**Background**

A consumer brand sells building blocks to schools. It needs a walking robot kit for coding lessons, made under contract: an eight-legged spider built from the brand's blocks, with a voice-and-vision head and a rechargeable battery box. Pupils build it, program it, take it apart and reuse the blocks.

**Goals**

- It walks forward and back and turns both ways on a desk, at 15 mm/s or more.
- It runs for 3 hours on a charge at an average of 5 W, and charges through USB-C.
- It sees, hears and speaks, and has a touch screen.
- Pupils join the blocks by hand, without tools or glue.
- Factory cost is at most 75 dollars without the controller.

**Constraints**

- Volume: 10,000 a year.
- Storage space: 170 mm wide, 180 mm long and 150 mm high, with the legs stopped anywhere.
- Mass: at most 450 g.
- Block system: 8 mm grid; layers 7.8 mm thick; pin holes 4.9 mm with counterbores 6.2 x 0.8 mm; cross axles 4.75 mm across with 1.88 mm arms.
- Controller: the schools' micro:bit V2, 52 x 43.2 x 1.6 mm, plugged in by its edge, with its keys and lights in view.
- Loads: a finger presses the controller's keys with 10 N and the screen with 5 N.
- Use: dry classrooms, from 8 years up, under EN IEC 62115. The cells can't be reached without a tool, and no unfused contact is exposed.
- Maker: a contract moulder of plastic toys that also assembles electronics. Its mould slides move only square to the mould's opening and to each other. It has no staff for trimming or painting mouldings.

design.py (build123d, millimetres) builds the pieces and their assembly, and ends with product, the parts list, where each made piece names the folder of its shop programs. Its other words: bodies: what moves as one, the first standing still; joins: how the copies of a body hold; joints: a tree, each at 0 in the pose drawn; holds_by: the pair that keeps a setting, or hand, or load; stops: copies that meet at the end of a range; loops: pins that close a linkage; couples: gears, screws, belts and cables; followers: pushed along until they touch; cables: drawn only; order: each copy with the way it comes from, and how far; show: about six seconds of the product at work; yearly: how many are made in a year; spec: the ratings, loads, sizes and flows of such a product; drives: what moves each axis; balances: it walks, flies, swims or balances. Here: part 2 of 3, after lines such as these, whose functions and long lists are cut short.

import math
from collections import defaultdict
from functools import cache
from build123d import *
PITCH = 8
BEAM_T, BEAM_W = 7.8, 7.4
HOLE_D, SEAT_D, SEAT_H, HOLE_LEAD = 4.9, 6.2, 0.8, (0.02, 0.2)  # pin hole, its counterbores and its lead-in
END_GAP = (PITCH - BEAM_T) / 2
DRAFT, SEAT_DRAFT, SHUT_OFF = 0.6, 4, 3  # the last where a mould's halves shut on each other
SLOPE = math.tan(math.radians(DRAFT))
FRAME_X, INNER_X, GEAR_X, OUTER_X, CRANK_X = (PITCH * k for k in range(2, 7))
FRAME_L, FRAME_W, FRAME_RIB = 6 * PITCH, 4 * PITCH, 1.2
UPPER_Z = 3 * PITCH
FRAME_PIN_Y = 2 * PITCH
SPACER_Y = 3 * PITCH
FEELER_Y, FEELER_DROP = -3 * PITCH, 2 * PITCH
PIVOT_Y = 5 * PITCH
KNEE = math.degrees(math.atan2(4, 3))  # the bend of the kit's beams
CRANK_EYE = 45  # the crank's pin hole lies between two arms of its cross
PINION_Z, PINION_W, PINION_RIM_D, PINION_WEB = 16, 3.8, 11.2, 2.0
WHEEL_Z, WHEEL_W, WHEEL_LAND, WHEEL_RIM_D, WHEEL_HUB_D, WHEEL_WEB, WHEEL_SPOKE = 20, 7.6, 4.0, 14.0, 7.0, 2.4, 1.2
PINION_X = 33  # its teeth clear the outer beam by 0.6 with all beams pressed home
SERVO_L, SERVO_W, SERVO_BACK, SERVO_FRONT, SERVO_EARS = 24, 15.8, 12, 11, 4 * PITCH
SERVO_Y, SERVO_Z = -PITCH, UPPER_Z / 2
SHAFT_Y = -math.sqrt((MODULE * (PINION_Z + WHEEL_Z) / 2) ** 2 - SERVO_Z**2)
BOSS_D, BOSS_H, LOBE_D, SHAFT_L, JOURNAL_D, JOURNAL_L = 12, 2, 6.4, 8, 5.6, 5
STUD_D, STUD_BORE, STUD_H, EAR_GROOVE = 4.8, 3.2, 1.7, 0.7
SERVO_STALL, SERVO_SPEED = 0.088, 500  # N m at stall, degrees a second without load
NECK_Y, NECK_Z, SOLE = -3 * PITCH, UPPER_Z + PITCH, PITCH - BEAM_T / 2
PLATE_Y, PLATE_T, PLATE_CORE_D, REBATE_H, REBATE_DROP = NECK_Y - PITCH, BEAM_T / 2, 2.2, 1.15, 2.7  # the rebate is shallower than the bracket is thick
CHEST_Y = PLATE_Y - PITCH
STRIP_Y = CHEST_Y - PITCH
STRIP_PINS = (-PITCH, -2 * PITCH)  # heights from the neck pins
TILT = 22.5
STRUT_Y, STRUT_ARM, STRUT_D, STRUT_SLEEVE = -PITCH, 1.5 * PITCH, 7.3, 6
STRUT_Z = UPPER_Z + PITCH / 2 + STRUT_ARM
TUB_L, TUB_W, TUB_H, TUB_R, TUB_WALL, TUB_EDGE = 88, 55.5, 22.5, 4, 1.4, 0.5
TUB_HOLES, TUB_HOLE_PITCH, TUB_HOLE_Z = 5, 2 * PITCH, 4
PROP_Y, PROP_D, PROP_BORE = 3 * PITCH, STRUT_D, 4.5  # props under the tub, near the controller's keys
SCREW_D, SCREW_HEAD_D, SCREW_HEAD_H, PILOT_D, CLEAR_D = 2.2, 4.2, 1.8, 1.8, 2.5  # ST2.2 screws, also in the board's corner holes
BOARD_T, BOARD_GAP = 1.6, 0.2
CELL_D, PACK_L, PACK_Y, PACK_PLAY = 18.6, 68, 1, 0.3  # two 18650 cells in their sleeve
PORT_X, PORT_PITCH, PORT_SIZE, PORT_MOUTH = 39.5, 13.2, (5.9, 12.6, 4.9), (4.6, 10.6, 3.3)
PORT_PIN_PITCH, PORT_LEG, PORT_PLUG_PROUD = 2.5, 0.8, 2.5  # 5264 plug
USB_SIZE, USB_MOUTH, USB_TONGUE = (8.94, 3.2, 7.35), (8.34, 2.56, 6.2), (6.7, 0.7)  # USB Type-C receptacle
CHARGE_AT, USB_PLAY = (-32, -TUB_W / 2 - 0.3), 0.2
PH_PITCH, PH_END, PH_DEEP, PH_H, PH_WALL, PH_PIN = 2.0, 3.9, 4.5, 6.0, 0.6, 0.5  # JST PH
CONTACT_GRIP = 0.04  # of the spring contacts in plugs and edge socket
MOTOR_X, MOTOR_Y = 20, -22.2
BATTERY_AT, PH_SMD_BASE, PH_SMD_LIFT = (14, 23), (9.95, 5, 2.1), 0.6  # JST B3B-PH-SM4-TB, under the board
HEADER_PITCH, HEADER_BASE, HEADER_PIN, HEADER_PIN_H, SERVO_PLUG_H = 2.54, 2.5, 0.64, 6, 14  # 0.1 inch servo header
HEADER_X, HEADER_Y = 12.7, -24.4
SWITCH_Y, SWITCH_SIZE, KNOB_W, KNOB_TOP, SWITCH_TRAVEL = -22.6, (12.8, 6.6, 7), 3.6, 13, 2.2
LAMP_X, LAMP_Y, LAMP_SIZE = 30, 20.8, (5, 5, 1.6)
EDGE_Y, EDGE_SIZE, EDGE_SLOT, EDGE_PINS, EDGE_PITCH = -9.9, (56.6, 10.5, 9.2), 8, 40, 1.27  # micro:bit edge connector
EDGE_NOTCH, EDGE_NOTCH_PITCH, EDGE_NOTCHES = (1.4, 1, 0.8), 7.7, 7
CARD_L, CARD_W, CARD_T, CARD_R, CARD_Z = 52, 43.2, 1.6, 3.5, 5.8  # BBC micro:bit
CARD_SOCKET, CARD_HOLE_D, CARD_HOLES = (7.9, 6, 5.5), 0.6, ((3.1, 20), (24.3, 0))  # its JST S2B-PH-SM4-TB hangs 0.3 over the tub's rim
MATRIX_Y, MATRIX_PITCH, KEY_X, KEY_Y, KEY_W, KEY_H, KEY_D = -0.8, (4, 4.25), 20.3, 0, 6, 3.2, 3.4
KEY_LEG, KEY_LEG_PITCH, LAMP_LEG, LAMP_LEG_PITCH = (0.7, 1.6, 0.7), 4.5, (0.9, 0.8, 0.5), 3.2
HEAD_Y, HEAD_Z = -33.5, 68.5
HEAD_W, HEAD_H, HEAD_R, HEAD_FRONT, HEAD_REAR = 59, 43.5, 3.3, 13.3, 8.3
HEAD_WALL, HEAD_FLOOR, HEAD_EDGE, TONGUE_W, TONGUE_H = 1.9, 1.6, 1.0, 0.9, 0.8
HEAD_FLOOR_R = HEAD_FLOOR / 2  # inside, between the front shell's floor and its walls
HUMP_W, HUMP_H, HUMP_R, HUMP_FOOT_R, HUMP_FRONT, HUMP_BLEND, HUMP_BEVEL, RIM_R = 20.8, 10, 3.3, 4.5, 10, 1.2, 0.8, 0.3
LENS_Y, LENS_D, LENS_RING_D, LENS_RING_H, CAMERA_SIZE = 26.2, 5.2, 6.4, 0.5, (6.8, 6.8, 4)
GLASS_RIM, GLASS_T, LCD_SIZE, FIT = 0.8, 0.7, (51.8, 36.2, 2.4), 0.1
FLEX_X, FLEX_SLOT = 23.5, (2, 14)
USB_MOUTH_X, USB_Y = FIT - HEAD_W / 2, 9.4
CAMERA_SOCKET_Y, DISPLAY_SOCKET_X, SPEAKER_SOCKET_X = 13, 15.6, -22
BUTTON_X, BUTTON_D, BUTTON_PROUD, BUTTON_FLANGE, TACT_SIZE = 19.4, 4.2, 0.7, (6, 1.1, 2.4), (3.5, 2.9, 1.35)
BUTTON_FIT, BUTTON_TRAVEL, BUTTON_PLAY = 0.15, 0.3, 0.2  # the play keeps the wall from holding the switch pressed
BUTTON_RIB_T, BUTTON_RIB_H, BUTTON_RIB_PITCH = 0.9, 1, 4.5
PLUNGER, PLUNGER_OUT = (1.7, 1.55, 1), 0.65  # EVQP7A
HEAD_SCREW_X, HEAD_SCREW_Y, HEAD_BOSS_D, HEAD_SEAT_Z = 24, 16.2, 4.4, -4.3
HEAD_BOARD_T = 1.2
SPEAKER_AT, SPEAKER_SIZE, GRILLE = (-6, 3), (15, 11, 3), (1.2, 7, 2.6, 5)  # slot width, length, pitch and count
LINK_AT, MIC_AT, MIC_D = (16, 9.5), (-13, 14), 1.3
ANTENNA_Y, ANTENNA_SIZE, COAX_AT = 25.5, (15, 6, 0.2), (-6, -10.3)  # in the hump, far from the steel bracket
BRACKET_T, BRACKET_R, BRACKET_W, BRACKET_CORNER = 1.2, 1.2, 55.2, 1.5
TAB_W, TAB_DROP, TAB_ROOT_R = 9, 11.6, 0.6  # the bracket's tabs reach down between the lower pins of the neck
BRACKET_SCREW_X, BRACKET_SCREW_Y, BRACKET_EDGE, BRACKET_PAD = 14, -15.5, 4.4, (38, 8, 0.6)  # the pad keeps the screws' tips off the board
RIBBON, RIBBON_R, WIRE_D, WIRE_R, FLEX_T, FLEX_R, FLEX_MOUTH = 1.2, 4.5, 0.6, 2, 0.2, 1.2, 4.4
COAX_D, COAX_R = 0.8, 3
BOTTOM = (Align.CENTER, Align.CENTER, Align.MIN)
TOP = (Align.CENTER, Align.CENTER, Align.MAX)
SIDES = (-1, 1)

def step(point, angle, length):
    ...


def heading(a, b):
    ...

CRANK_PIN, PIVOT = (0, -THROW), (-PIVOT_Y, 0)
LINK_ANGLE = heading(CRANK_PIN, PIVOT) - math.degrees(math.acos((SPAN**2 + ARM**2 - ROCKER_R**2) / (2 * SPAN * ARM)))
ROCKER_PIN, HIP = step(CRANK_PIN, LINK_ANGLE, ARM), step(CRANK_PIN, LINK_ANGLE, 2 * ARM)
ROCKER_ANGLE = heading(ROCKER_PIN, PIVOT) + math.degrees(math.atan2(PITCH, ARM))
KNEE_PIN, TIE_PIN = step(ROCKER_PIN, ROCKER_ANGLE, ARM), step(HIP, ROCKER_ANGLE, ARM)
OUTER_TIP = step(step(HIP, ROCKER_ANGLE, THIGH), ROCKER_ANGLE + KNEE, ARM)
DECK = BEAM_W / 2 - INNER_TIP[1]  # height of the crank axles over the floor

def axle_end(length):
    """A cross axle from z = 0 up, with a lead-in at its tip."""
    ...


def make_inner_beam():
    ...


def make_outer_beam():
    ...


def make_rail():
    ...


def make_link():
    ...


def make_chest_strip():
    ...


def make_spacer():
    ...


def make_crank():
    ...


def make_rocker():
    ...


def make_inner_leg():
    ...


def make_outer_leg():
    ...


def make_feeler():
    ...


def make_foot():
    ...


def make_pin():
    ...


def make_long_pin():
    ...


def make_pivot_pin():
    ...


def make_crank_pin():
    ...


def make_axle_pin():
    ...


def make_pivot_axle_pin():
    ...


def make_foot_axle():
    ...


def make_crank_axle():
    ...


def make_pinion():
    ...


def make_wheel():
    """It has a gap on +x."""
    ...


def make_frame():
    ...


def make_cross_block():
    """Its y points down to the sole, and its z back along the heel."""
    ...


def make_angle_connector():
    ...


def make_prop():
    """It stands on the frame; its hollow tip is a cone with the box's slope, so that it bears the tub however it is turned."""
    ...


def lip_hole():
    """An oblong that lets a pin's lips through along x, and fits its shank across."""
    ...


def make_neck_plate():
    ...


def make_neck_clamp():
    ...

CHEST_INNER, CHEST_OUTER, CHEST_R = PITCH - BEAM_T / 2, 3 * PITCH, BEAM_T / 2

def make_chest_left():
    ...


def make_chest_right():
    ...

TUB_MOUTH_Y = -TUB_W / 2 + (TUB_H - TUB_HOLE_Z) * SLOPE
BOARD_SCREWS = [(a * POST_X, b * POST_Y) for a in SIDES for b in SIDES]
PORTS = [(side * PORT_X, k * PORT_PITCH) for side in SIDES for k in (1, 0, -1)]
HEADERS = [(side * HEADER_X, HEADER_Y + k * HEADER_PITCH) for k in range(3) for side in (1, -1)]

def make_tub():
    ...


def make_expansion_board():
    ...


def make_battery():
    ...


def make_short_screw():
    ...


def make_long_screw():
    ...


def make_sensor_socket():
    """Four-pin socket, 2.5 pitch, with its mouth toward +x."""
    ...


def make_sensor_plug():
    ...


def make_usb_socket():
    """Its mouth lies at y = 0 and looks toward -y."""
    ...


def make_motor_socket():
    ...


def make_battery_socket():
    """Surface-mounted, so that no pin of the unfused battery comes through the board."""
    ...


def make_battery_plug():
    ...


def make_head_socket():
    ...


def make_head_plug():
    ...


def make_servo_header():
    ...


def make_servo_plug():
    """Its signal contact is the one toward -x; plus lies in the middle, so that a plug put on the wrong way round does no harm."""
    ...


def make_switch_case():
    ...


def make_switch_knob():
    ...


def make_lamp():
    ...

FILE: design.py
def make_edge_socket():
    """Its slot looks toward +y."""
    with BuildPart() as socket:
        Box(*EDGE_SIZE, align=BOTTOM)
        with Locations((0, EDGE_SIZE[1] / 2, CARD_Z)):
            Box(CARD_L, EDGE_SLOT, CARD_T - CONTACT_GRIP, align=(Align.CENTER, Align.MAX, Align.MIN), mode=Mode.SUBTRACT)
        with Locations((0, -EDGE_SIZE[1] / 2)):
            with GridLocations(EDGE_PITCH, 0, EDGE_PINS, 1):
                Box(0.5, 1, EDGE_SIZE[2] - 1, align=BOTTOM)
        with Locations((0, EDGE_SIZE[1] / 2, EDGE_SIZE[2])):
            with GridLocations(EDGE_NOTCH_PITCH, 0, EDGE_NOTCHES, 1):
                Box(*EDGE_NOTCH, mode=Mode.SUBTRACT)
    return socket.part


def make_controller():
    with BuildPart() as card:
        with BuildSketch() as outline:
            Rectangle(CARD_L, CARD_W)
            fillet(outline.vertices().group_by(Axis.Y)[-1], CARD_R)
            with Locations([(way * x, y) for x, y in CARD_HOLES for way in SIDES]):
                Circle(CARD_HOLE_D / 2, mode=Mode.SUBTRACT)
        extrude(amount=CARD_T)
        with Locations([(way * KEY_X, KEY_Y, CARD_T) for way in SIDES]):
            Box(KEY_W, KEY_W, KEY_H, align=BOTTOM)
            Cylinder(KEY_D / 2, KEY_H + 1.5, align=BOTTOM)
            with GridLocations(KEY_LEG_PITCH, KEY_W, 2, 2):
                Box(*KEY_LEG, align=BOTTOM)
        for at, size in (((0, 1), (11, 11, 2.4)), ((0, CARD_W / 2 - 2.6), (7.6, 5.2, 2.6)), ((14, 9), (7, 7, 0.9))):  # speaker, USB socket and processor
            with Locations(at):
                Box(*size, align=TOP)
    return card.part


def make_controller_key_plate():
    with BuildPart() as plate:
        Box(KEY_W, KEY_W, 0.3, align=BOTTOM)
        Hole(KEY_D / 2 + FIT)
        with GridLocations(KEY_W - 1.5, KEY_W - 1.5, 2, 2):
            Hole(0.3)
    return plate.part


def make_controller_led():
    with BuildPart() as led:
        Box(0.9, 1.7, 0.6, align=BOTTOM)
    return led.part


def make_controller_socket():
    with BuildPart() as socket:
        Box(*CARD_SOCKET, align=TOP)
        with Locations((0, CARD_SOCKET[1] / 2, -CARD_SOCKET[2] / 2)):
            Box(4.7, 8, 3.3, mode=Mode.SUBTRACT)
    return socket.part


# ---------------------------------------------------------------- servo; the origin lies midway between the ear holes, z along the shaft
SHAFT_AT = (SHAFT_Y - SERVO_Y, 0)


def make_servo_case():
    top = SERVO_FRONT + BOSS_H
    with BuildPart() as case:
        with Locations((0, 0, -SERVO_BACK)):
            Box(SERVO_L, SERVO_W, SERVO_BACK + SERVO_FRONT, align=BOTTOM)
        Box(SERVO_EARS + BEAM_T, SERVO_W, BEAM_T)
        with Locations([(way * (SERVO_EARS + BEAM_T) / 2, 0) for way in SIDES]):  # a groove halves the end of each ear
            Box(2 * EAR_GROOVE, EAR_GROOVE, BEAM_T, mode=Mode.SUBTRACT)
        with BuildSketch(Plane.XY.offset(SERVO_FRONT)):
            with Locations(SHAFT_AT):
                Circle(BOSS_D / 2)
                with Locations((BOSS_D / 2 - 1, 0)):
                    Circle(LOBE_D / 2)
        extrude(amount=BOSS_H)
        with Locations((*SHAFT_AT, top)):
            Hole(JOURNAL_D / 2 + 0.05, JOURNAL_L)
        with BuildSketch(Plane.XY.offset(BEAM_T / 2)):
            with GridLocations(SERVO_EARS, PITCH, 2, 2):
                Circle(STUD_D / 2)
                Circle(STUD_BORE / 2, mode=Mode.SUBTRACT)
        extrude(amount=STUD_H)
        with Locations([(way * SERVO_EARS / 2, half * PITCH / 2) for way in SIDES for half in SIDES]):
            with Locations(Rotation(90, 0, 0)):
                Cylinder(HOLE_D / 2, PITCH, mode=Mode.SUBTRACT)
        with Locations([Location((way * SERVO_EARS / 2, level * PITCH, 0), (90, 0, 0)) for way in SIDES for level in (-1, 0, 1)]):
            Cylinder(SEAT_D / 2, 2 * (SEAT_H + END_GAP), mode=Mode.SUBTRACT)
        for middle, length in ((-3.7, 14.6), (7.3, 5.4)):  # shallow panels in the sides
            with Locations((0, 0, middle)):
                with GridLocations(7.4, SERVO_W, 3, 2):
                    Box(6.2, 0.8, length, mode=Mode.SUBTRACT)
    return case.part


def make_servo_output():
    with BuildPart() as shaft:
        Cylinder(JOURNAL_D / 2, JOURNAL_L, align=TOP)
        Cylinder(JOURNAL_D / 2, PINION_X - BEAM_T / 2 - FRAME_X - SERVO_FRONT - BOSS_H, align=BOTTOM)  # shoulder that the pinion is pushed against
        add(axle_end(SHAFT_L))
    return shaft.part


# ---------------------------------------------------------------- head
HEAD_BOARD_Z = -USB_SIZE[1] / 2 - HEAD_BOARD_T
BUTTON_SEAT_Y = HEAD_H / 2 - HEAD_WALL - BUTTON_PLAY
HEAD_BOARD_TOP, HEAD_BOARD_BOTTOM = BUTTON_SEAT_Y - BUTTON_TRAVEL - 0.7, HEAD_WALL + BOARD_GAP - HEAD_H / 2  # the buttons dip past its top edge
HEAD_BOARD_L, HEAD_BOARD_W, HEAD_BOARD_R = HEAD_W - 2 * (HEAD_WALL + BOARD_GAP), HEAD_BOARD_TOP - HEAD_BOARD_BOTTOM, HEAD_R - HEAD_WALL
HEAD_BOARD_Y = (HEAD_BOARD_TOP + HEAD_BOARD_BOTTOM) / 2
TRAY_Z = HUMP_FRONT - HEAD_FLOOR
BUTTONS = {"mode button": -BUTTON_X, "talk button": BUTTON_X}
HEAD_SCREWS = [(a * HEAD_SCREW_X, b * HEAD_SCREW_Y) for a in SIDES for b in SIDES]


def head_outline(inset=0.0):
    w, h, hump_w, top = HEAD_W / 2 - inset, HEAD_H / 2 - inset, HUMP_W / 2 - inset, HEAD_H / 2 + HUMP_H - inset
    with BuildSketch() as outline:
        Polygon((-w, -h), (w, -h), (w, h), (hump_w, h), (hump_w, top), (-hump_w, top), (-hump_w, h), (-w, h), align=None)
        for x, y, radius in ((w, h, HEAD_R - inset), (hump_w, top, HUMP_R - inset), (hump_w, h, HUMP_FOOT_R + inset)):
            fillet(outline.vertices().filter_by(lambda v: math.dist((abs(v.X), abs(v.Y)), (x, y)) < 0.01), radius)
    return outline.sketch


def head_openings():
    """The holes that the seam halves: two USB ports and two buttons."""
    with BuildPart() as openings:
        with BuildSketch(Plane.YZ.offset(-HEAD_W / 2 - 1)):
            with GridLocations(2 * USB_Y, 0, 2, 1):
                RectangleRounded(USB_SIZE[0] + 2 * USB_PLAY, USB_SIZE[1] + 2 * USB_PLAY, USB_SIZE[1] / 2 - 0.2)
        extrude(amount=HEAD_WALL + 1.3)
        with BuildSketch(Plane.XZ.offset(-HEAD_H / 2 - 1)):
            with GridLocations(2 * BUTTON_X, 0, 2, 1):
                Circle((BUTTON_D + BUTTON_FIT) / 2)
        extrude(amount=HEAD_WALL + 1.3)
    return openings.part


def make_head_front():
    top, shoulder = HEAD_H / 2 + HUMP_H + 1, HEAD_H / 2 - HEAD_FRONT * SLOPE
    bevel_z, rib_z = HUMP_FRONT - HUMP_BEVEL, BUTTON_FLANGE[2] / 2 + BUTTON_FIT
    with BuildPart() as shell:
        extrude(head_outline(), amount=bevel_z, taper=DRAFT)
        extrude(shell.faces().sort_by(Axis.Z)[-1], amount=HUMP_BEVEL + HUMP_BLEND + FIT, taper=45)
        with BuildSketch(Plane.YZ) as setback:  # the hump ends short of the screen
            Polygon((HEAD_H / 2 - HUMP_FRONT * SLOPE, HUMP_FRONT), (top, HUMP_FRONT), (top, HEAD_FRONT), (shoulder, HEAD_FRONT), align=None)
            fillet(setback.vertices().group_by(Axis.Y)[0].sort_by(Axis.X)[0], HUMP_BLEND)
        extrude(amount=HUMP_W / 2 + HUMP_FOOT_R + 1, both=True, mode=Mode.SUBTRACT)
        with BuildSketch():
            RectangleRounded(HEAD_W, HEAD_H, HEAD_R)
        extrude(amount=HEAD_FRONT, taper=DRAFT)
        fillet(shell.edges().group_by(Axis.Z)[-1], RIM_R)
        extrude(head_outline(HEAD_WALL), amount=TRAY_Z, taper=DRAFT, mode=Mode.SUBTRACT)
        fillet(shell.edges().filter_by_position(Axis.Z, TRAY_Z - FIT, TRAY_Z + FIT), HEAD_FLOOR_R)
        with BuildSketch(Plane.XY.offset(TRAY_Z)):  # the round gives way to the camera, which lies flat on the floor
            with Locations((0, LENS_Y)):
                Rectangle(CAMERA_SIZE[0] + 2 * FIT, CAMERA_SIZE[1] + 2 * FIT)
        extrude(amount=-HEAD_FLOOR_R, taper=-DRAFT, mode=Mode.SUBTRACT)
        extrude(head_outline(HEAD_WALL - TONGUE_W - 0.05), amount=TONGUE_H + FIT, taper=DRAFT, mode=Mode.SUBTRACT)
        with BuildSketch(Plane.XY.offset(HEAD_FRONT)):  # recess for the glass
            RectangleRounded(HEAD_W - 2 * GLASS_RIM, HEAD_H - 2 * GLASS_RIM, HEAD_R - GLASS_RIM)
        extrude(amount=-GLASS_T, taper=DRAFT, mode=Mode.SUBTRACT)
        with BuildSketch(Plane.XY.offset(HEAD_FRONT - GLASS_T)):  # tray for the display
            RectangleRounded(LCD_SIZE[0] + 6 * FIT, LCD_SIZE[1] + 6 * FIT, 0.6)
        extrude(amount=-LCD_SIZE[2] - 2 * FIT, taper=DRAFT, mode=Mode.SUBTRACT)
        with BuildSketch(Plane.XY.offset(TRAY_Z)):
            with Locations((FLEX_X, 0)):
                RectangleRounded(*FLEX_SLOT, 0.6)
            with Locations((0, LENS_Y)):
                Circle(LENS_D / 2 + FIT)
        extrude(amount=HEAD_FLOOR + FIT, mode=Mode.SUBTRACT)
        with Locations((0, LENS_Y, HUMP_FRONT)):
            Cone(LENS_D / 2 + 0.3, LENS_RING_D / 2, LENS_RING_H, align=TOP, mode=Mode.SUBTRACT)
        with Locations((0, 0, HEAD_BOARD_Z + HEAD_BOARD_T)):  # screw bosses, which also carry the board
            with Locations(HEAD_SCREWS):
                height = TRAY_Z - HEAD_BOARD_Z - HEAD_BOARD_T
                Cone(HEAD_BOSS_D / 2, HEAD_BOSS_D / 2 + height * SLOPE, height + FIT, align=BOTTOM)
                Cone(PILOT_D / 2, PILOT_D / 2 - (height - 1) * SLOPE, height - 1, align=BOTTOM, mode=Mode.SUBTRACT)
        with BuildSketch(Plane.XY.offset(rib_z)):  # two ribs end at each button's flange, so that it can't turn over the board's edge
            with Locations([(x, HEAD_H / 2 - HEAD_WALL) for x in BUTTONS.values()]):
                with GridLocations(BUTTON_RIB_PITCH, 0, 2, 1):
                    SlotOverall(2 * BUTTON_RIB_H, BUTTON_RIB_T, rotation=90)
        extrude(amount=TRAY_Z + FIT - rib_z, taper=-DRAFT)
        add(head_openings(), mode=Mode.SUBTRACT)
    return shell.part


def make_head_rear():
    floor, well = HEAD_FLOOR - HEAD_REAR, SCREW_HEAD_D + 0.5
    with BuildPart() as shell:
        extrude(head_outline(), amount=-HEAD_REAR, taper=DRAFT)
        fillet(shell.edges().group_by(Axis.Z)[0], HEAD_EDGE)
        extrude(head_outline(HEAD_WALL - TONGUE_W), amount=TONGUE_H, taper=DRAFT)
        extrude(head_outline(HEAD_WALL), amount=TONGUE_H + 1, mode=Mode.SUBTRACT)
        extrude(head_outline(HEAD_WALL), amount=floor, taper=DRAFT, mode=Mode.SUBTRACT)
        with BuildSketch(Plane.XY.offset(HEAD_BOARD_Z)):  # corner blocks that press the board onto the front bosses
            with GridLocations(2 * HEAD_SCREW_X + 1, 2 * HEAD_SCREW_Y + 1, 2, 2):
                RectangleRounded(well + 3.4, well + 3.4, 2.6)
        extrude(amount=floor - HEAD_BOARD_Z - FIT, taper=-DRAFT)
        with BuildSketch(Plane.XY.offset(floor)):  # bosses for the bracket
            with Locations([(way * BRACKET_SCREW_X, BRACKET_SCREW_Y) for way in SIDES]):
                Circle(HEAD_BOSS_D / 2 + 0.1)
        extrude(amount=HEAD_BOARD_Z - floor - 0.3, taper=DRAFT)
        with BuildSketch(Plane.XY.offset(-HEAD_REAR)):
            with Locations((0, BRACKET_SCREW_Y)):
                RectangleRounded(*BRACKET_PAD[:2], 2)
        extrude(amount=-BRACKET_PAD[2], taper=DRAFT)
        with BuildSketch(Plane.XY.offset(floor)):  # seat of the speaker
            with Locations(SPEAKER_AT):
                Rectangle(SPEAKER_SIZE[0] + 2.6, SPEAKER_SIZE[1] + 2.6)
                Rectangle(SPEAKER_SIZE[0] + 2 * FIT, SPEAKER_SIZE[1] + 2 * FIT, mode=Mode.SUBTRACT)
        extrude(amount=1.2)
        with Locations((0, 0, -HEAD_REAR)):
            with Locations(HEAD_SCREWS):
                Cone(well / 2, well / 2 - 0.1, HEAD_SEAT_Z + HEAD_REAR, align=BOTTOM, mode=Mode.SUBTRACT)
                Cylinder(CLEAR_D / 2, HEAD_BOARD_Z + HEAD_REAR, align=BOTTOM, mode=Mode.SUBTRACT)
            with Locations([(way * BRACKET_SCREW_X, BRACKET_SCREW_Y, -BRACKET_PAD[2]) for way in SIDES]):
                Cylinder(PILOT_D / 2, HEAD_REAR, align=BOTTOM, mode=Mode.SUBTRACT)
        with BuildSketch(Plane.XY.offset(floor)):  # grille, microphone hole and the window of the cable's socket
            with Locations(SPEAKER_AT):
                with GridLocations(GRILLE[2], 0, GRILLE[3], 1):
                    SlotOverall(GRILLE[1], GRILLE[0], rotation=90)
            with Locations(MIC_AT):
                Circle(MIC_D / 2)
            with Locations(LINK_AT):
                RectangleRounded(3 * PH_PITCH + PH_END + 0.8, PH_DEEP + 0.8, 0.5)
        extrude(amount=-HEAD_FLOOR, taper=DRAFT, mode=Mode.SUBTRACT)
        add(head_openings(), mode=Mode.SUBTRACT)
    return shell.part


def make_head_board():
    with BuildPart() as board:
        with BuildSketch():
            with Locations((0, HEAD_BOARD_Y)):
                RectangleRounded(HEAD_BOARD_L, HEAD_BOARD_W, HEAD_BOARD_R)
            with Locations(HEAD_SCREWS):
                Circle(CLEAR_D / 2, mode=Mode.SUBTRACT)
        extrude(amount=HEAD_BOARD_T)
    return board.part


def make_button():
    """It stands along z from the top of its flange."""
    with BuildPart() as button:
        with BuildSketch():
            Circle(BUTTON_D / 2)
        extrude(amount=BUTTON_PLAY + HEAD_WALL + BUTTON_PROUD)
        fillet(button.edges().group_by(Axis.Z)[-1], 0.3)
        with BuildSketch():
            RectangleRounded(BUTTON_FLANGE[0], BUTTON_FLANGE[2], 0.5)
        extrude(amount=-BUTTON_FLANGE[1])
    return button.part


def make_button_switch():
    """Side-actuated; the tip of its plunger lies at y = 0."""
    with BuildPart() as switch:
        with Locations((0, -PLUNGER_OUT)):
            Box(*TACT_SIZE, align=(Align.CENTER, Align.MAX, Align.MIN))
            with Locations((0, 0, TACT_SIZE[2] / 2)):
                Box(PLUNGER[0] + FIT, PLUNGER[1] - PLUNGER_OUT + BUTTON_TRAVEL, PLUNGER[2] + FIT, align=(Align.CENTER, Align.MAX, Align.CENTER), mode=Mode.SUBTRACT)
    return switch.part


def make_button_plunger():
    with BuildPart() as plunger:
        with Locations((0, 0, TACT_SIZE[2] / 2)):
            Box(*PLUNGER, align=(Align.CENTER, Align.MAX, Align.CENTER))
    return plunger.part


def make_screen():
    """Cover glass from z = 0 up, with the display behind it."""
    edge = GLASS_RIM + FIT
    with BuildPart() as screen:
        with BuildSketch():
            RectangleRounded(HEAD_W - 2 * edge, HEAD_H - 2 * edge, HEAD_R - edge)
        extrude(amount=GLASS_T)
        Box(*LCD_SIZE, align=TOP)
    return screen.part


def make_camera():
    with BuildPart() as camera:
        Box(*CAMERA_SIZE, align=TOP)
        Cylinder(LENS_D / 2, HEAD_FLOOR - FIT, align=BOTTOM)
        with Locations((0, 0, HEAD_FLOOR - FIT)):
            Cone(LENS_D / 2 - 1, LENS_D / 2 - 0.6, 0.2, align=TOP, mode=Mode.SUBTRACT)
    return camera.part


def make_antenna():
    with BuildPart() as antenna:
        Box(*ANTENNA_SIZE, align=BOTTOM)
    return antenna.part


def make_speaker():
    with BuildPart() as speaker:
        with BuildSketch():
            RectangleRounded(*SPEAKER_SIZE[:2], 1.5)
        extrude(amount=SPEAKER_SIZE[2])
    return speaker.part


# The bracket's origin lies on the rear face of its lower leg, midway between its pin holes; x, y and z run as the robot's.
BRACKET_SHELF = HEAD_Z - HEAD_H / 2 - 0.15 - NECK_Z - PITCH  # top of the shelf under the head
BRACKET_BACK = HEAD_Y + HEAD_REAR + BRACKET_PAD[2] - PLATE_Y  # front of the upper leg
BRACKET_SCREW_Z = HEAD_Z + BRACKET_SCREW_Y - NECK_Z - PITCH
BRACKET_FOOT, BRACKET_TOP = FIT - REBATE_DROP, BRACKET_SCREW_Z + BRACKET_EDGE


def make_head_bracket():
    t, shelf, back = BRACKET_T, BRACKET_SHELF, BRACKET_BACK
    with BuildPart() as bracket:
        with BuildSketch(Plane.YZ) as section:
            Polygon((0, -2 * PITCH), (0, shelf - t), (back + t, shelf - t), (back + t, BRACKET_TOP), (back, BRACKET_TOP), (back, shelf), (-t, shelf), (-t, -2 * PITCH), align=None)
            for corner, radius in (((0, shelf - t), BRACKET_R), ((back, shelf), BRACKET_R), ((-t, shelf), BRACKET_R + t), ((back + t, shelf - t), BRACKET_R + t)):
                fillet(section.vertices().filter_by(lambda v: math.dist((v.X, v.Y), corner) < 0.01), radius)
        extrude(amount=BRACKET_W, both=True)
        with BuildSketch(Plane.XZ) as outline:
            with Locations((0, BRACKET_FOOT)):
                RectangleRounded(BRACKET_W, BRACKET_TOP - BRACKET_FOOT, BRACKET_CORNER, align=(Align.CENTER, Align.MIN))
            with GridLocations(2 * FRAME_X, 0, 2, 1):
                RectangleRounded(TAB_W, TAB_DROP, BRACKET_CORNER, align=(Align.CENTER, Align.MAX))
            fillet(outline.vertices().filter_by(lambda v: math.dist((abs(abs(v.X) - FRAME_X), v.Y), (TAB_W / 2, BRACKET_FOOT)) < 0.01), TAB_ROOT_R)
            with GridLocations(2 * FRAME_X, 0, 2, 1):
                add(lip_hole(), mode=Mode.SUBTRACT)
            with Locations([(way * BRACKET_SCREW_X, BRACKET_SCREW_Z) for way in SIDES]):
                Circle(CLEAR_D / 2, mode=Mode.SUBTRACT)
        extrude(amount=2 * PITCH, both=True, mode=Mode.INTERSECT)
    return bracket.part


# ---------------------------------------------------------------- where every copy stands, what holds it, and when it goes in
places, bodies, joins, order = defaultdict(list), {"frame": []}, [], []
joints, loops, couples, followers, drives = [], [], [], [], []
UP, BACK = Vector(0, 0, 1), Vector(0, 1, 0)


def copy(piece, place, body="frame", **held):
    """Names a copy and notes its place and body; held gives its joins, as kind=[copies]."""
    places[piece].append(place)
    name = f"{piece}-{len(places[piece])}"
    bodies.setdefault(body, []).append(name)
    joins.extend([name, other, kind] for kind, others in held.items() for other in others)
    return name


def put(steps, way, travel, *names):
    steps.append({"put": list(names), "from": [round(v, 4) for v in way], "travel": travel})


def group(name, first):
    """Opens a group that is built aside, and gives its list of steps."""
    order.append({"group": name, "steps": [{"put": [first]}]})
    return order[-1]["steps"]


def at(x, y, z, axis=(0, 0, 1), along=(1, 0, 0)):
    """A place at a height over the crank axles, with the piece's z on axis and its x on along."""
    return Plane((x, y, DECK + z), x_dir=along, z_dir=axis).location


def flat(x, point, angle=0, face=1):
    """A place in the layer x, with the piece's z along the robot's x (face: which way) and its x at an angle above +y."""
    return at(x, *point, (face, 0, 0), (0, *step((0, 0), angle, 1)))


def point(place, *local):
    return tuple(round(v, 3) for v in (place * Pos(*local)).position)


def way_of(place, *local):
    return (place * Pos(*local)).position - place.position


HAND = {-1: "right", 1: "left"}  # as the robot sees them
STRUT_END = step((STRUT_Y, STRUT_Z), TILT, STRUT_ARM + END_GAP)
BOX = at(0, *STRUT_END) * Rot(TILT, 0, 0) * Pos(0, -TUB_MOUTH_Y, -TUB_HOLE_Z)
BOARD = BOX * Pos(0, 0, TUB_H)  # top face of the expansion board
CARD = BOARD * Pos(0, EDGE_Y + EDGE_SIZE[1] / 2 - EDGE_SLOT + CARD_W / 2, CARD_Z)
HEAD = at(0, HEAD_Y, HEAD_Z, (0, -1, 0))
HEAD_BOARD = HEAD * Pos(0, 0, HEAD_BOARD_Z)
MESH = heading((0, 0), (SHAFT_Y, SERVO_Z))
CRANK_ANGLE = -90 - CRANK_EYE
PINION_ANGLE = (MESH + 180 + (MESH - CRANK_ANGLE) * WHEEL_Z / PINION_Z) % (360 / PINION_Z) + 360 / PINION_Z  # a tooth of the pinion stands in a gap of the wheel
SERVO = {side: flat(side * FRAME_X, (SERVO_Y, SERVO_Z), 0, side) for side in SIDES}

def build_box():
    """The battery box, as the factory closes it."""
    up = way_of(BOX, 0, 0, 1)
    board = copy("Expansion board", BOARD * Pos(0, 0, -BOARD_T))
    steps = group("expansion board", board)
    on_top = [("Sensor socket", Location(where, 0 if where[0] > 0 else 180)) for where in PORTS]
    on_top += [("Motor socket", Pos(side * MOTOR_X, MOTOR_Y)) for side in SIDES]
    on_top += [("Lamp", Pos(side * LAMP_X, LAMP_Y)) for side in SIDES]
    on_top += [("Servo header", Pos(*where)) for where in HEADERS]
    on_top += [("USB socket", Pos(*CHARGE_AT)), ("Edge socket", Pos(0, EDGE_Y))]
    for piece, place in on_top:
        put(steps, up, 15, copy(piece, BOARD * place, solder=[board]))
    put(steps, up, 20, copy("Switch case", BOARD * Pos(0, SWITCH_Y), solder=[board]), copy("Switch knob", BOARD * Pos(-SWITCH_TRAVEL / 2, SWITCH_Y), "switch knob"))
    below = BOARD * Pos(*BATTERY_AT, -BOARD_T) * Rot(0, 180, 0)
    socket = copy("Battery socket", below, solder=[board])
    put(steps, -up, 12, socket)
    put(steps, -up, 12, copy("Battery plug", below * Pos(0, 0, PH_SMD_LIFT), press=[socket]))  # it hangs on the battery's wires and goes in while the board is held over the tub

    tub = copy("Tub", BOX)
    steps = group("box", tub)
    put(steps, up, 30, copy("Battery", BOX * Pos(0, PACK_Y, TUB_WALL), glue=[tub]))  # on pull-out tape, so that it can be changed
    put(steps, up, 20, "@expansion board")
    put(steps, up, 20, *(copy("Long screw", BOARD * Pos(*where)) for where in BOARD_SCREWS))
    card = [copy("Controller", CARD, press=["Edge socket-1"])]  # it and all plugs are held by spring contacts, and pull out by hand
    card += [copy("Controller socket", CARD * Pos(6 - CARD_L / 2, CARD_W / 2 - 5))]
    card += [copy("Controller key plate", CARD * Pos(side * KEY_X, KEY_Y, CARD_T + KEY_H)) for side in SIDES]
    card += [copy("Controller LED", CARD * Pos(0, MATRIX_Y, CARD_T) * place) for place in GridLocations(*MATRIX_PITCH, 5, 5).local_locations]
    put(steps, way_of(BOX, 0, 1, 0), 45, *card)
    return tub


def build_head():
    """The head with its bracket, as the factory closes it."""
    top = HEAD_BOARD * Pos(0, 0, HEAD_BOARD_T)
    board = copy("Head board", HEAD_BOARD)
    steps = group("head board", board)
    put(steps, -BACK, 10, *(copy("USB socket", top * Location((USB_MOUTH_X, side * USB_Y), -90), solder=[board]) for side in SIDES))
    for k, (name, x) in enumerate(BUTTONS.items(), 1):
        place = top * Pos(x, BUTTON_SEAT_Y - BUTTON_FLANGE[1])
        switch, plunger = copy("Button switch", place, solder=[board]), copy("Button plunger", place, f"{name} switch")
        put(steps, -BACK, 10, switch, plunger)
        slide = {"type": "slide", "on": "frame", "at": point(place), "axis": [0, 0, -1], "range": [0, BUTTON_TRAVEL]}
        # The switch's spring brings a button back
        joints.extend([{**slide, "name": name, "moves": name, "range": [FIT / 2 - BUTTON_PLAY, BUTTON_TRAVEL], "holds_by": "hand"}, {**slide, "name": f"{name} switch", "moves": f"{name} switch"}])
        followers.append({"joint": f"{name} switch", "between": [plunger, f"Button-{k}"], "toward": -1})
    put(steps, BACK, 10, copy("Head socket", HEAD_BOARD * Pos(*LINK_AT) * Rot(0, 180, 0), solder=[board]))

    rear = copy("Head rear", HEAD)
    taped = (("Speaker", SPEAKER_AT), ("Antenna", (0, ANTENNA_Y)))
    put(group("head back", rear), -BACK, 12, *(copy(piece, HEAD * Pos(*where, HEAD_FLOOR - HEAD_REAR), glue=[rear]) for piece, where in taped))

    front = copy("Head front", HEAD)
    steps = group("head", front)
    put(steps, -BACK, 10, copy("Screen", HEAD * Pos(0, 0, HEAD_FRONT - GLASS_T), glue=[front]))  # screen, camera, speaker and antenna are held by adhesive tape
    put(steps, BACK, 20, copy("Camera", HEAD * Pos(0, LENS_Y, TRAY_Z), glue=[front]))
    put(steps, BACK, 10, *(copy("Button", HEAD * Pos(x, BUTTON_SEAT_Y) * Rot(-90, 0, 0), name) for name, x in BUTTONS.items()))
    put(steps, BACK, 15, "@head board")
    put(steps, BACK, 15, "@head back")
    put(steps, BACK, 20, *(copy("Long screw", HEAD * Pos(*where, HEAD_SEAT_Z) * Rot(180, 0, 0)) for where in HEAD_SCREWS))
    bracket = copy("Head bracket", at(0, PLATE_Y, NECK_Z + PITCH))
    put(steps, -UP, 25, bracket)
    put(steps, BACK, 15, *(copy("Short screw", HEAD * Pos(side * BRACKET_SCREW_X, BRACKET_SCREW_Y, -HEAD_REAR - BRACKET_PAD[2] - BRACKET_T) * Rot(180, 0, 0)) for side in SIDES))


def build_core():
    """The two frames with the servos between them."""
    lower = copy("Frame", at(0, 0, 0, along=BACK))
    order.append({"put": [lower]})
    ears = [(side, SERVO_Y + end * SERVO_EARS / 2) for side in SIDES for end in SIDES]
    pins = {ear: copy("Pin", at(ear[0] * FRAME_X, ear[1], PITCH / 2), snap=[lower]) for ear in ears}
    put(order, UP, 12, *pins.values())
    cases = {}
    for side in SIDES:
        cases[side] = copy("Servo case", SERVO[side], snap=[p for ear, p in pins.items() if ear[0] == side])
        body = f"{HAND[side]} servo"
        output = copy("Servo output", flat(side * (FRAME_X + SERVO_FRONT + BOSS_H), (SHAFT_Y, SERVO_Z), PINION_ANGLE, side), body)
        put(order, UP, 15, cases[side], output)
        joints.append({"name": body, "type": "hinge", "on": "frame", "moves": body, "at": [side * PINION_X, SHAFT_Y, DECK + SERVO_Z], "axis": [1, 0, 0]})
        drives.append({"joint": body, "by": [cases[side], output], "rated": SERVO_STALL / 2, "peak": SERVO_STALL, "speed": SERVO_SPEED})  # half the stall torque for good
    # The long pins carry the neck; their slits run fore and aft, the way in which they are stiffest
    pins = {ear: copy("Long pin" if ear[1] == NECK_Y else "Pin", at(ear[0] * FRAME_X, ear[1], UPPER_Z - PITCH / 2), snap=[cases[ear[0]]]) for ear in ears}
    put(order, UP, 12, *pins.values())
    upper = copy("Frame", at(0, 0, UPPER_Z, along=BACK), snap=pins.values())
    put(order, UP, 25, upper)
    for end in SIDES:  # an L-beam ties the frames together at each end
        out, y = BACK * end, end * (FRAME_L + PITCH) / 2
        low, high = copy("Pin", at(0, y, 0, out), snap=[lower]), copy("Axle pin", at(0, y, UPPER_Z, -out), snap=[upper])
        put(order, out, 12, low, high)
        put(order, out, 12, copy("Tie beam", at(0, y + end * PITCH / 2, UPPER_Z, out, -UP), snap=[low], press=[high]))
    return lower, upper, {side: pins[side, NECK_Y] for side in SIDES}


def build_side(side, lower, upper, output):
    """One side's beams, crank, legs, rail and feeler, from the inside out."""
    out, hand = (side, 0, 0), HAND[side]

    def lay(piece, x, where, angle=0, face=1, body="frame", **held):
        name = copy(piece, flat(side * x, where, angle, face), body, **held)
        put(order, out, 30, name)
        return name

    def peg(piece, x, where, angle=0, body="frame", face=1, **held):
        """A pin whose collar lies on the outer face of the layer x; at angle 0 its slit stands upright, and it is stiffest under weight."""
        return lay(piece, x + PITCH / 2, where, angle, face * side, body, **held)

    def hinge(name, on, x, where):
        joints.append({"name": name, "type": "hinge", "on": on, "moves": name, "at": [side * x, where[0], DECK + where[1]], "axis": [1, 0, 0]})

    inner = lay("Inner beam", INNER_X, (-6 * PITCH, 0), snap=[peg("Pin", FRAME_X, (end * FRAME_PIN_Y, 0), snap=[lower]) for end in SIDES])
    rail = lay("Rail", INNER_X, (FRAME_L / 2, UPPER_Z), 180, snap=[peg("Pin", FRAME_X, (end * FRAME_PIN_Y, UPPER_Z), snap=[upper]) for end in SIDES])
    lay("Feeler", GEAR_X, (FEELER_Y, UPPER_Z), 180, snap=[peg("Pin", INNER_X, (FEELER_Y - 2 * PITCH, UPPER_Z), snap=[rail])],
        press=[peg("Axle pin", INNER_X, (FEELER_Y, UPPER_Z), face=-1, snap=[rail])])
    pinion = lay("Pinion", PINION_X, (SHAFT_Y, SERVO_Z), PINION_ANGLE, side, f"{hand} servo", press=[output])  # the gated end of its hub looks outward, where nothing passes it
    front_pin = peg("Long pin", INNER_X, (-PIVOT_Y, 0), snap=[inner])
    rear_pins = [peg("Long pin", INNER_X, (SPACER_Y + k * PITCH, 0), snap=[inner]) for k in (0, 1)]
    spacer = lay("Spacer", GEAR_X, (-PIVOT_Y, 0), snap=[front_pin])
    lay("Spacer", GEAR_X, (SPACER_Y, 0), snap=rear_pins)
    front_pins = [peg("Long pin", GEAR_X, (-SPACER_Y - k * PITCH, 0), snap=[spacer]) for k in (0, 1)]

    crank = f"{hand} crank"
    shaft = copy("Crank axle", flat(side * (GEAR_X + PITCH / 2), (0, 0), CRANK_ANGLE), crank)
    wheel = copy("Wheel", flat(side * GEAR_X, (0, 0), CRANK_ANGLE), crank, press=[shaft])
    put(group(f"{hand} crank axle", shaft), out, 30, wheel)
    put(order, out, 30, f"@{hand} crank axle")
    hinge(crank, "frame", GEAR_X, (0, 0))
    couples.append({"follows": crank, "drive": f"{hand} servo", "ratio": -PINION_Z / WHEEL_Z, "between": [wheel, pinion]})
    outer = lay("Outer beam", OUTER_X, (-PIVOT_Y, 0), snap=[front_pin, *front_pins, *rear_pins])
    white = lay("White spacer", CRANK_X, (-PIVOT_Y, 0), snap=front_pins)
    arm = lay("Crank", CRANK_X, (0, 0), CRANK_ANGLE, body=crank, press=[shaft])
    crank_pin = peg("Crank pin", CRANK_X, CRANK_PIN, 0, crank, snap=[arm])

    for end, fore, carrier, x in (("rear", -1, outer, OUTER_X), ("front", 1, white, CRANK_X)):
        rocker, link, inner_leg, outer_leg = (f"{hand} {end} {part}" for part in ("rocker", "link", "inner leg", "outer leg"))
        pivot, crank_at, middle, hip, knee, tie, tip = ((fore * y, z) for y, z in (PIVOT, CRANK_PIN, ROCKER_PIN, HIP, KNEE_PIN, TIE_PIN, OUTER_TIP))
        rise, fall, shin = (90 + fore * (angle - 90) for angle in (LINK_ANGLE, ROCKER_ANGLE, ROCKER_ANGLE + KNEE))
        x1, x2, x3 = (x + k * PITCH for k in (1, 2, 3))
        bell = lay("Rocker", x1, middle, fall, -fore, rocker, snap=[peg("Pivot pin", x, pivot, snap=[carrier])])
        middle_pin = peg("Pivot axle pin", x1, middle, fall, rocker, press=[bell])
        knee_pin = peg("Knee pin", x1, knee, 0, rocker, snap=[bell])
        bar = lay("Link", x2, crank_at, rise, 1, link, snap=[crank_pin, middle_pin])
        leg = lay("Inner leg", x2, tie, rise + 180, -fore, inner_leg, snap=[knee_pin])
        tie_pin = peg("Pivot axle pin", x2, tie, rise, inner_leg, press=[leg])
        hip_pin = peg("Pivot axle pin", x2, hip, fall, outer_leg, -1, snap=[bar])
        thigh = copy("Outer leg", flat(side * x3, hip, fall, fore), outer_leg, press=[hip_pin], snap=[tie_pin])
        steps = group(outer_leg, thigh)
        foot_axle = copy("Foot axle", flat(side * (x2 + PITCH / 2), tip, shin), outer_leg, press=[thigh])
        put(steps, (-side, 0, 0), 15, foot_axle)
        put(steps, (-side, 0, 0), 15, copy("Foot", flat(side * x2, tip, shin + 180), outer_leg, press=[foot_axle]))
        put(order, out, 30, f"@{outer_leg}")
        hinge(link, crank, x2, crank_at)
        hinge(rocker, "frame", x1, pivot)
        hinge(inner_leg, rocker, x2, knee)
        hinge(outer_leg, link, x3, hip)
        for pair, layer, (y, z) in (([link, rocker], x2, middle), ([outer_leg, inner_leg], x3, tie)):
            loops.append({"between": pair, "at": [side * layer, y, DECK + z], "axis": [1, 0, 0]})


def mount_box(upper, tub):
    """The slits of all four axle pins lie in the plane in which the box overhangs, so that its weight doesn't close them."""
    slope = way_of(BOX, 0, 1, 0)
    for side in SIDES:
        foot = copy("Axle pin", at(side * FRAME_X, STRUT_Y, STRUT_Z - STRUT_ARM, -UP), snap=[upper])
        put(order, UP, 12, foot)
        strut = copy("Angle connector", flat(side * FRAME_X, (STRUT_Y, STRUT_Z)), press=[foot])
        put(order, UP, 15, strut)
        put(order, slope, 15, copy("Axle pin", at(side * FRAME_X, *step((STRUT_Y, STRUT_Z), TILT, STRUT_ARM), slope), press=[strut], snap=[tub]))
    put(order, UP, 12, *(copy("Prop", at(side * FRAME_X, PROP_Y, UPPER_Z + PITCH / 2), snap=[upper]) for side in SIDES))
    put(order, slope, 30, "@box")


def mount_head(posts):
    neck_pins, plates = {}, {}
    for side in SIDES:
        block = copy("Cross block", at(side * FRAME_X, NECK_Y, NECK_Z, BACK), snap=[posts[side]])
        put(order, UP, 15, block)
        row = (("Long pin", CHEST_OUTER, UP), ("Pin", PITCH, (1, 0, 0)))  # the short pin's slit stands upright, and it is stiff against the head's nodding
        neck_pins[side] = [copy(piece, at(side * x, NECK_Y - PITCH / 2, NECK_Z, -BACK, lips), snap=[block]) for piece, x, lips in row]
        put(order, -BACK, 30, *neck_pins[side])
        plates[side] = copy("Neck plate", at(side * FRAME_X, PLATE_Y, NECK_Z + PITCH, BACK, (-1, 0, 0)), press=neck_pins[side])  # on the pins' friction ribs
        put(order, -BACK, 30, plates[side])
    put(order, -BACK, 35, "@head")
    for side in SIDES:
        clamp = copy("Neck clamp", at(side * FRAME_X, PLATE_Y - BRACKET_T + REBATE_H, NECK_Z + PITCH, -BACK), snap=neck_pins[side])
        put(order, -BACK, 30, clamp)
        put(order, BACK, 20, copy("Pin", at(side * FRAME_X, NECK_Y - PITCH / 2, NECK_Z + PITCH, -BACK), press=[plates[side]], snap=[clamp]))
    right = copy("Chest right", at(0, CHEST_Y, NECK_Z), snap=neck_pins[-1][:1])
    steps = group("chest", right)
    through = [copy("Long pin", at(-PITCH / 2, STRIP_Y, NECK_Z + z, (1, 0, 0), UP), snap=[right]) for z in STRIP_PINS]
    put(steps, (1, 0, 0), 15, *through)
    put(steps, (1, 0, 0), 20, copy("Chest strip", flat(0, (STRIP_Y, UPPER_Z - 2 * PITCH), 90), snap=through))
    put(steps, (1, 0, 0), 15, copy("Chest left", at(0, CHEST_Y, NECK_Z), snap=[*through, neck_pins[1][0]]))
    put(order, -BACK, 30, "@chest")


def plug_in():
    for k, where in enumerate(HEADERS[:2], 1):  # the signal pins of both banks stand toward the switch
        put(order, way_of(BOX, 0, 0, 1), 7, copy("Servo plug", BOARD * Location((*where, HEADER_BASE), 0 if where[0] > 0 else 180), press=[f"Servo header-{k}"]))
    put(order, (1, 0, 0), 12, copy("Sensor plug", BOARD * Pos(PORT_X + PORT_SIZE[0] / 2 - PORT_MOUTH[0], -PORT_PITCH, PORT_SIZE[2] / 2), press=["Sensor socket-6"]))
    put(order, BACK, 8, copy("Head plug", places["Head socket"][0], press=["Head socket-1"]))


TUB = build_box()
build_head()
LOWER, UPPER, POSTS = build_core()
build_side(-1, LOWER, UPPER, "Servo output-1")
build_side(1, LOWER, UPPER, "Servo output-2")
mount_head(POSTS)
mount_box(UPPER, TUB)
plug_in()


def copies(piece, shape):
    return [place * shape for place in places[piece]]


if __name__ == "__main__":
    assembly = Compound(children=[
        *copies("Frame", make_frame()),  # Frame
        *copies("Inner beam", make_inner_beam()),  # Inner beam
        *copies("Outer beam", make_outer_beam()),  # Outer beam
        *copies("Spacer", make_spacer()),  # Spacer
        *copies("White spacer", make_spacer()),  # White spacer
        *copies("Tie beam", make_rocker()),  # Tie beam
        *copies("Rail", make_rail()),  # Rail
        *copies("Feeler", make_feeler()),  # Feeler
        *copies("Servo case", make_servo_case()),  # Servo case
        *copies("Servo output", make_servo_output()),  # Servo output
        *copies("Pinion", make_pinion()),  # Pinion
        *copies("Wheel", make_wheel()),  # Wheel
        *copies("Crank axle", make_crank_axle()),  # Crank axle
        *copies("Crank", make_crank()),  # Crank
        *copies("Link", make_link()),  # Link
        *copies("Rocker", make_rocker()),  # Rocker
        *copies("Inner leg", make_inner_leg()),  # Inner leg
        *copies("Outer leg", make_outer_leg()),  # Outer leg
        *copies("Foot", make_foot()),  # Foot
        *copies("Foot axle", make_foot_axle()),  # Foot axle
        *copies("Pin", make_pin()),  # Pin
        *copies("Long pin", make_long_pin()),  # Long pin
        *copies("Axle pin", make_axle_pin()),  # Axle pin
        *copies("Pivot pin", make_pivot_pin()),  # Pivot pin
        *copies("Knee pin", make_pivot_pin()),  # Knee pin
        *copies("Crank pin", make_crank_pin()),  # Crank pin
        *copies("Pivot axle pin", make_pivot_axle_pin()),  # Pivot axle pin
        *copies("Cross block", make_cross_block()),  # Cross block
        *copies("Neck plate", make_neck_plate()),  # Neck plate
        *copies("Neck clamp", make_neck_clamp()),  # Neck clamp
        *copies("Chest left", make_chest_left()),  # Chest left
        *copies("Chest right", make_chest_right()),  # Chest right
        *copies("Chest strip", make_chest_strip()),  # Chest strip
        *copies("Angle connector", make_angle_connector()),  # Angle connector
        *copies("Prop", make_prop()),  # Prop
        *copies("Tub", make_tub()),  # Tub
        *copies("Battery", make_battery()),  # Battery
        *copies("Battery socket", make_battery_socket()),  # Battery socket
        *copies("Battery plug", make_battery_plug()),  # Battery plug
        *copies("Expansion board", make_expansion_board()),  # Expansion board
        *copies("Sensor socket", make_sensor_socket()),  # Sensor socket
        *copies("Sensor plug", make_sensor_plug()),  # Sensor plug
        *copies("Motor socket", make_motor_socket()),  # Motor socket
        *copies("Servo header", make_servo_header()),  # Servo header
        *copies("Servo plug", make_servo_plug()),  # Servo plug
        *copies("USB socket", make_usb_socket()),  # USB socket
        *copies("Edge socket", make_edge_socket()),  # Edge socket
        *copies("Lamp", make_lamp()),  # Lamp
        *copies("Switch case", make_switch_case()),  # Switch case
        *copies("Switch knob", make_switch_knob()),  # Switch knob
        *copies("Controller", make_controller()),  # Controller
        *copies("Controller key plate", make_controller_key_plate()),  # Controller key plate
        *copies("Controller LED", make_controller_led()),  # Controller LED
        *copies("Controller socket", make_controller_socket()),  # Controller socket
        *copies("Head front", make_head_front()),  # Head front
        *copies("Head rear", make_head_rear()),  # Head rear
        *copies("Head board", make_head_board()),  # Head board
        *copies("Head socket", make_head_socket()),  # Head socket
        *copies("Head plug", make_head_plug()),  # Head plug
        *copies("Screen", make_screen()),  # Screen
        *copies("Camera", make_camera()),  # Camera
        *copies("Speaker", make_speaker()),  # Speaker
        *copies("Antenna", make_antenna()),  # Antenna
        *copies("Button", make_button()),  # Button
        *copies("Button switch", make_button_switch()),  # Button switch
        *copies("Button plunger", make_button_plunger()),  # Button plunger
        *copies("Head bracket", make_head_bracket()),  # Head bracket
        *copies("Short screw", make_short_screw()),  # Short screw
        *copies("Long screw", make_long_screw()),  # Long screw
    ])

ORANGE, WHITE, BLACK, GREY, TAN = "#e0661c plastic", "#ece9e6 plastic", "#1e1e20 plastic", "#a4a6a8 plastic", "#d2c69c plastic"
ABS, POM = "ABS", "acetal (POM)"
SERVO_UNIT = "360 degree block servo 4.8-6 V, 0.088 N m, 83 rpm, with 250 mm lead"
CARD_UNIT = "BBC micro:bit V2 controller 3.3 V 300 mA"
SWITCH_UNIT = "slide switch SS-12D10, 3 A, with detent"
TACT_UNIT = "side-push tact switch EVQP7A 12 V 50 mA, with return spring"


def made(name, material, finish, folder=None):
    return {name: {"folder": folder or name.lower().replace(" ", "_"), "material": material, "finish": finish}}


def bought(name, what, material, finish, grams, **more):
    return {name: {"bought": what, "material": material, "finish": finish, "grams": grams, **more}}


def lead(d, finish, radius, *corners):
    """A cable in straight runs between corners, with bends of one radius."""
    corners = [Vector(c) for c in corners]
    ways = [(b - a).normalized() for a, b in zip(corners, corners[1:])]
    through = [(corners[0], ways[0])]
    for corner, before, after in zip(corners[1:], ways, ways[1:]):
        cut = radius * math.tan(math.radians(before.get_angle(after)) / 2)
        through += [(corner - before * cut, before), (corner + after * cut, after)]
    through.append((corners[-1], ways[-1]))
    return {"d": d, "finish": finish, "through": [["frame", *([round(v, 2) for v in vector] for vector in pair)] for pair in through]}


def servo_lead(side):
    """Out of the case's rear end, up through the frame's window and behind the head, then down into its plug."""
    x, plug = side * PITCH, HEADER_BASE + SERVO_PLUG_H
    low = [(x, y, DECK + z) for y, z in ((SERVO_Y + SERVO_L / 2, SERVO_Z), (10, SERVO_Z), (10, 33), (-15, 33), (-15, 60))]
    high = [point(BOARD, side * HEADER_X, HEADER_Y + y, plug + z) for y, z in ((-10, -3), (-10, 5), (0, 5), (0, 0))]
    return lead(RIBBON, "black rubber", RIBBON_R, *low, *high)


def head_lead():
    x, y, z = point(places["Head socket"][0], 0, 0, PH_H + 2)
    plug = PORT_X + PORT_SIZE[0] / 2 + PORT_PLUG_PROUD
    at_box = [point(BOARD, plug + out, along - PORT_PITCH, PORT_SIZE[2] / 2 + up) for out, along, up in ((6, -9, 4), (6, 0, 0), (0, 0, 0))]
    return lead(RIBBON, "black rubber", RIBBON_R, (x, y, z), (x, y + 5, z), (x + 17, y + 5, z - 2), *at_box)


def battery_wires():
    """Plus, minus and thermistor, one above the other, round the end of the cells and up into their plug."""
    wires, turn = [], PACK_L / 2 + RIBBON_R + 0.5
    for k, finish in zip((1, 0, -1), ("red rubber", "black rubber", "yellow rubber")):
        x, y, low, high = BATTERY_AT[0] + k * PH_PITCH, BATTERY_AT[1], 6 + 1.5 * k, 10.5 + 1.5 * k
        way = ((PACK_L / 2, PACK_Y, high), (turn, PACK_Y, high), (turn, y - 6, high), (turn - 6, y, low), (x, y, low), (x, y, TUB_H - BOARD_T - PH_SMD_LIFT - PH_H - 2))
        wires.append(lead(RIBBON, finish, RIBBON_R, *(point(BOX, *corner) for corner in way)))
    return wires


def antenna_lead():
    """From the radio module's U.FL socket, in a loop over the board, then past its top edge and back to the antenna."""
    over, on = HEAD_BOARD_Z + HEAD_BOARD_T + 3.7, HEAD_FLOOR - HEAD_REAR + ANTENNA_SIZE[2] + COAX_D / 2
    way = ((*COAX_AT, over), (-16, COAX_AT[1], over), (-16, 8, over), (-7, 22, over), (-7, 22, on), (0, ANTENNA_Y, on))
    return lead(COAX_D, "grey rubber", COAX_R, *(point(HEAD, *corner) for corner in way))


def head_wiring():
    """The display's and the camera's flexes and the speaker's two wires, folded so that they can be plugged in with the shells apart."""
    socket_z, camera_z, speaker_x = HEAD_BOARD_Z + HEAD_BOARD_T + 1, TRAY_Z - CAMERA_SIZE[2] + 0.4, SPEAKER_AT[0] + SPEAKER_SIZE[0] / 2
    display = ((FLEX_X, HEAD_FRONT - GLASS_T - LCD_SIZE[2]), (FLEX_X, 7), (3, 7), (3, 3.5), (FLEX_X, 3.5), (FLEX_X, socket_z), (DISPLAY_SOCKET_X + FLEX_MOUTH, socket_z))
    camera = ((LENS_Y - CAMERA_SIZE[1] / 2, camera_z), (8, camera_z), (8, 2.1), (20.5, 2.1), (20.5, socket_z), (CAMERA_SOCKET_Y + FLEX_MOUTH, socket_z))
    speaker = ((speaker_x, SPEAKER_AT[1]), (7, SPEAKER_AT[1]), (7, -8), (-17, -8), (-17, 0), (SPEAKER_SOCKET_X + 2.5, 0))
    flexes = [lead(FLEX_T, "#b8741a plastic", FLEX_R, *(point(HEAD, *corner) for corner in way))
              for way in ([(x, 0, z) for x, z in display], [(0, y, z) for y, z in camera])]
    return flexes + [lead(WIRE_D, finish, WIRE_R, *(point(HEAD, *corner, HEAD_BOARD_Z - depth) for corner in speaker))
                     for finish, depth in (("red rubber", 1.2), ("black rubber", 1.9))]


product = {
    "name": "Building-block spider robot",
    "yearly": 10000,
    "pieces": {
        **made("Frame", ABS, WHITE), **made("Inner beam", ABS, ORANGE), **made("Outer beam", ABS, ORANGE),
        **made("Spacer", ABS, ORANGE), **made("White spacer", ABS, WHITE, "spacer"), **made("Tie beam", ABS, WHITE, "rocker"),
        **made("Rail", ABS, WHITE), **made("Feeler", ABS, WHITE),
        **made("Pinion", POM, GREY), **made("Wheel", "PA6", BLACK), **made("Crank axle", POM, BLACK), **made("Crank", ABS, ORANGE),
        **made("Link", ABS, ORANGE), **made("Rocker", ABS, ORANGE), **made("Inner leg", ABS, ORANGE), **made("Outer leg", ABS, ORANGE),
        **made("Foot", "TPE", "black rubber"), **made("Foot axle", POM, GREY),
        **made("Pin", POM, BLACK), **made("Long pin", POM, BLACK), **made("Axle pin", POM, BLACK),
        **made("Pivot pin", POM, TAN), **made("Knee pin", POM, BLACK, "pivot_pin"), **made("Crank pin", POM, TAN), **made("Pivot axle pin", POM, TAN),
        **made("Cross block", ABS, "#c4c6c8 plastic"), **made("Neck plate", ABS, ORANGE), **made("Neck clamp", ABS, ORANGE),
        **made("Chest left", ABS, ORANGE), **made("Chest right", ABS, ORANGE), **made("Chest strip", ABS, WHITE),
        **made("Angle connector", POM, BLACK), **made("Prop", POM, BLACK), **made("Tub", "PC", ORANGE), **made("Expansion board", "FR4", BLACK),
        **made("Head front", ABS, ORANGE), **made("Head rear", ABS, ORANGE), **made("Button", ABS, BLACK),
        **made("Head board", "FR4", BLACK), **made("Head bracket", "steel DC01", "black paint"),
        **bought("Servo case", SERVO_UNIT, ABS, ORANGE, 12.5), **bought("Servo output", SERVO_UNIT, POM, WHITE, 0.5),
        **bought("Battery", "lithium-ion battery pack 2S 18650, 7.4 V 2400 mAh, with protection board and thermistor", "PVC", "#2c62b8 plastic", 92),
        **bought("Battery socket", "JST PH socket, surface-mount, 3 pins, 2 A", "PA6", WHITE, 0.2), **bought("Battery plug", "JST PH plug, 3 pins, 2 A", "PA6", WHITE, 0.2),
        **bought("Motor socket", "JST PH socket, 2 pins, 2 A", "PA6", WHITE, 0.15),
        **bought("Head socket", "JST PH socket, 4 pins, 2 A", "PA6", WHITE, 0.25), **bought("Head plug", "JST PH plug, 4 pins, 2 A", "PA6", WHITE, 0.25),
        **bought("Sensor socket", "angled socket for 5264 plugs, 2.5 pitch, 4 pins, 3 A", "PA6", WHITE, 0.45), **bought("Sensor plug", "5264 plug, 2.5 pitch, 4 pins, 3 A", "PA6", WHITE, 0.35),
        **bought("Servo header", "pin header 2.54, 3 pins, 3 A", "PA6", BLACK, 0.2), **bought("Servo plug", "servo plug 2.54, 3 pins, 3 A", "PA6", BLACK, 0.4),
        **bought("USB socket", "USB-C socket, 5 V 3 A", "stainless steel 304", "chrome", 0.6, inside=BLACK),
        **bought("Edge socket", "micro:bit edge connector, angled, 40 pins", "PA6", BLACK, 6),
        **bought("Lamp", "RGB LED WS2812B 5 V 0.25 W", "PA6", WHITE, 0.1, inside="#e6c832 plastic"),
        **bought("Switch case", SWITCH_UNIT, "steel DC01", "zinc steel", 1.6), **bought("Switch knob", SWITCH_UNIT, POM, BLACK, 0.2),
        **bought("Controller", CARD_UNIT, "FR4", BLACK, 8.6), **bought("Controller key plate", CARD_UNIT, "stainless steel 304", "zinc steel", 0.06),
        **bought("Controller LED", CARD_UNIT, "PC", WHITE, 0.002), **bought("Controller socket", CARD_UNIT, "PA6", WHITE, 0.2),
        **bought("Screen", "2.0 inch TFT display with touch glass, 3.3 V 0.3 W", "glass", "#2a2a2c plastic", 13),
        **bought("Camera", "2 MP camera module OV2640, 24-pin flex, 3.3 V 0.15 W, with 2.8 V analogue and 1.2 V core supplies", "PC", BLACK, 0.5),
        **bought("Speaker", "speaker 15 x 11, 8 ohm 0.7 W", ABS, BLACK, 1.5),
        **bought("Antenna", "2.4 GHz foil antenna 15 x 6, with U.FL lead", "PET", BLACK, 0.05),
        **bought("Button switch", TACT_UNIT, "PA6", "zinc steel", 0.03), **bought("Button plunger", TACT_UNIT, "PA6", BLACK, 0.005),
        "Short screw": {"bought": "TAPPING 2.2x6.5", "finish": "blackened steel"},
        "Long screw": {"bought": "TAPPING 2.2x9.5", "finish": "blackened steel"},
    },
    "bodies": bodies,
    "joins": joins,  # a snap between two bodies is a pivot pin: it holds the beam on and lets it turn
    "joints": [*joints, {"name": "power switch", "type": "slide", "on": "frame", "moves": "switch knob", "at": point(BOARD, 0, SWITCH_Y, SWITCH_SIZE[2]),
                         "axis": [1, 0, 0], "range": [0, SWITCH_TRAVEL], "holds_by": ["Switch knob-1", "Switch case-1"]}],
    "stops": [{"joint": "power switch", "at": end, "between": ["Switch knob-1", "Switch case-1"]} for end in (0, SWITCH_TRAVEL)],
    "loops": loops,
    "couples": couples,
    "followers": followers,
    "drives": drives,
    "balances": True,  # it walks: at each crank angle it settles on the four lowest feet, pitching up to 3 degrees, and needs no control to stand
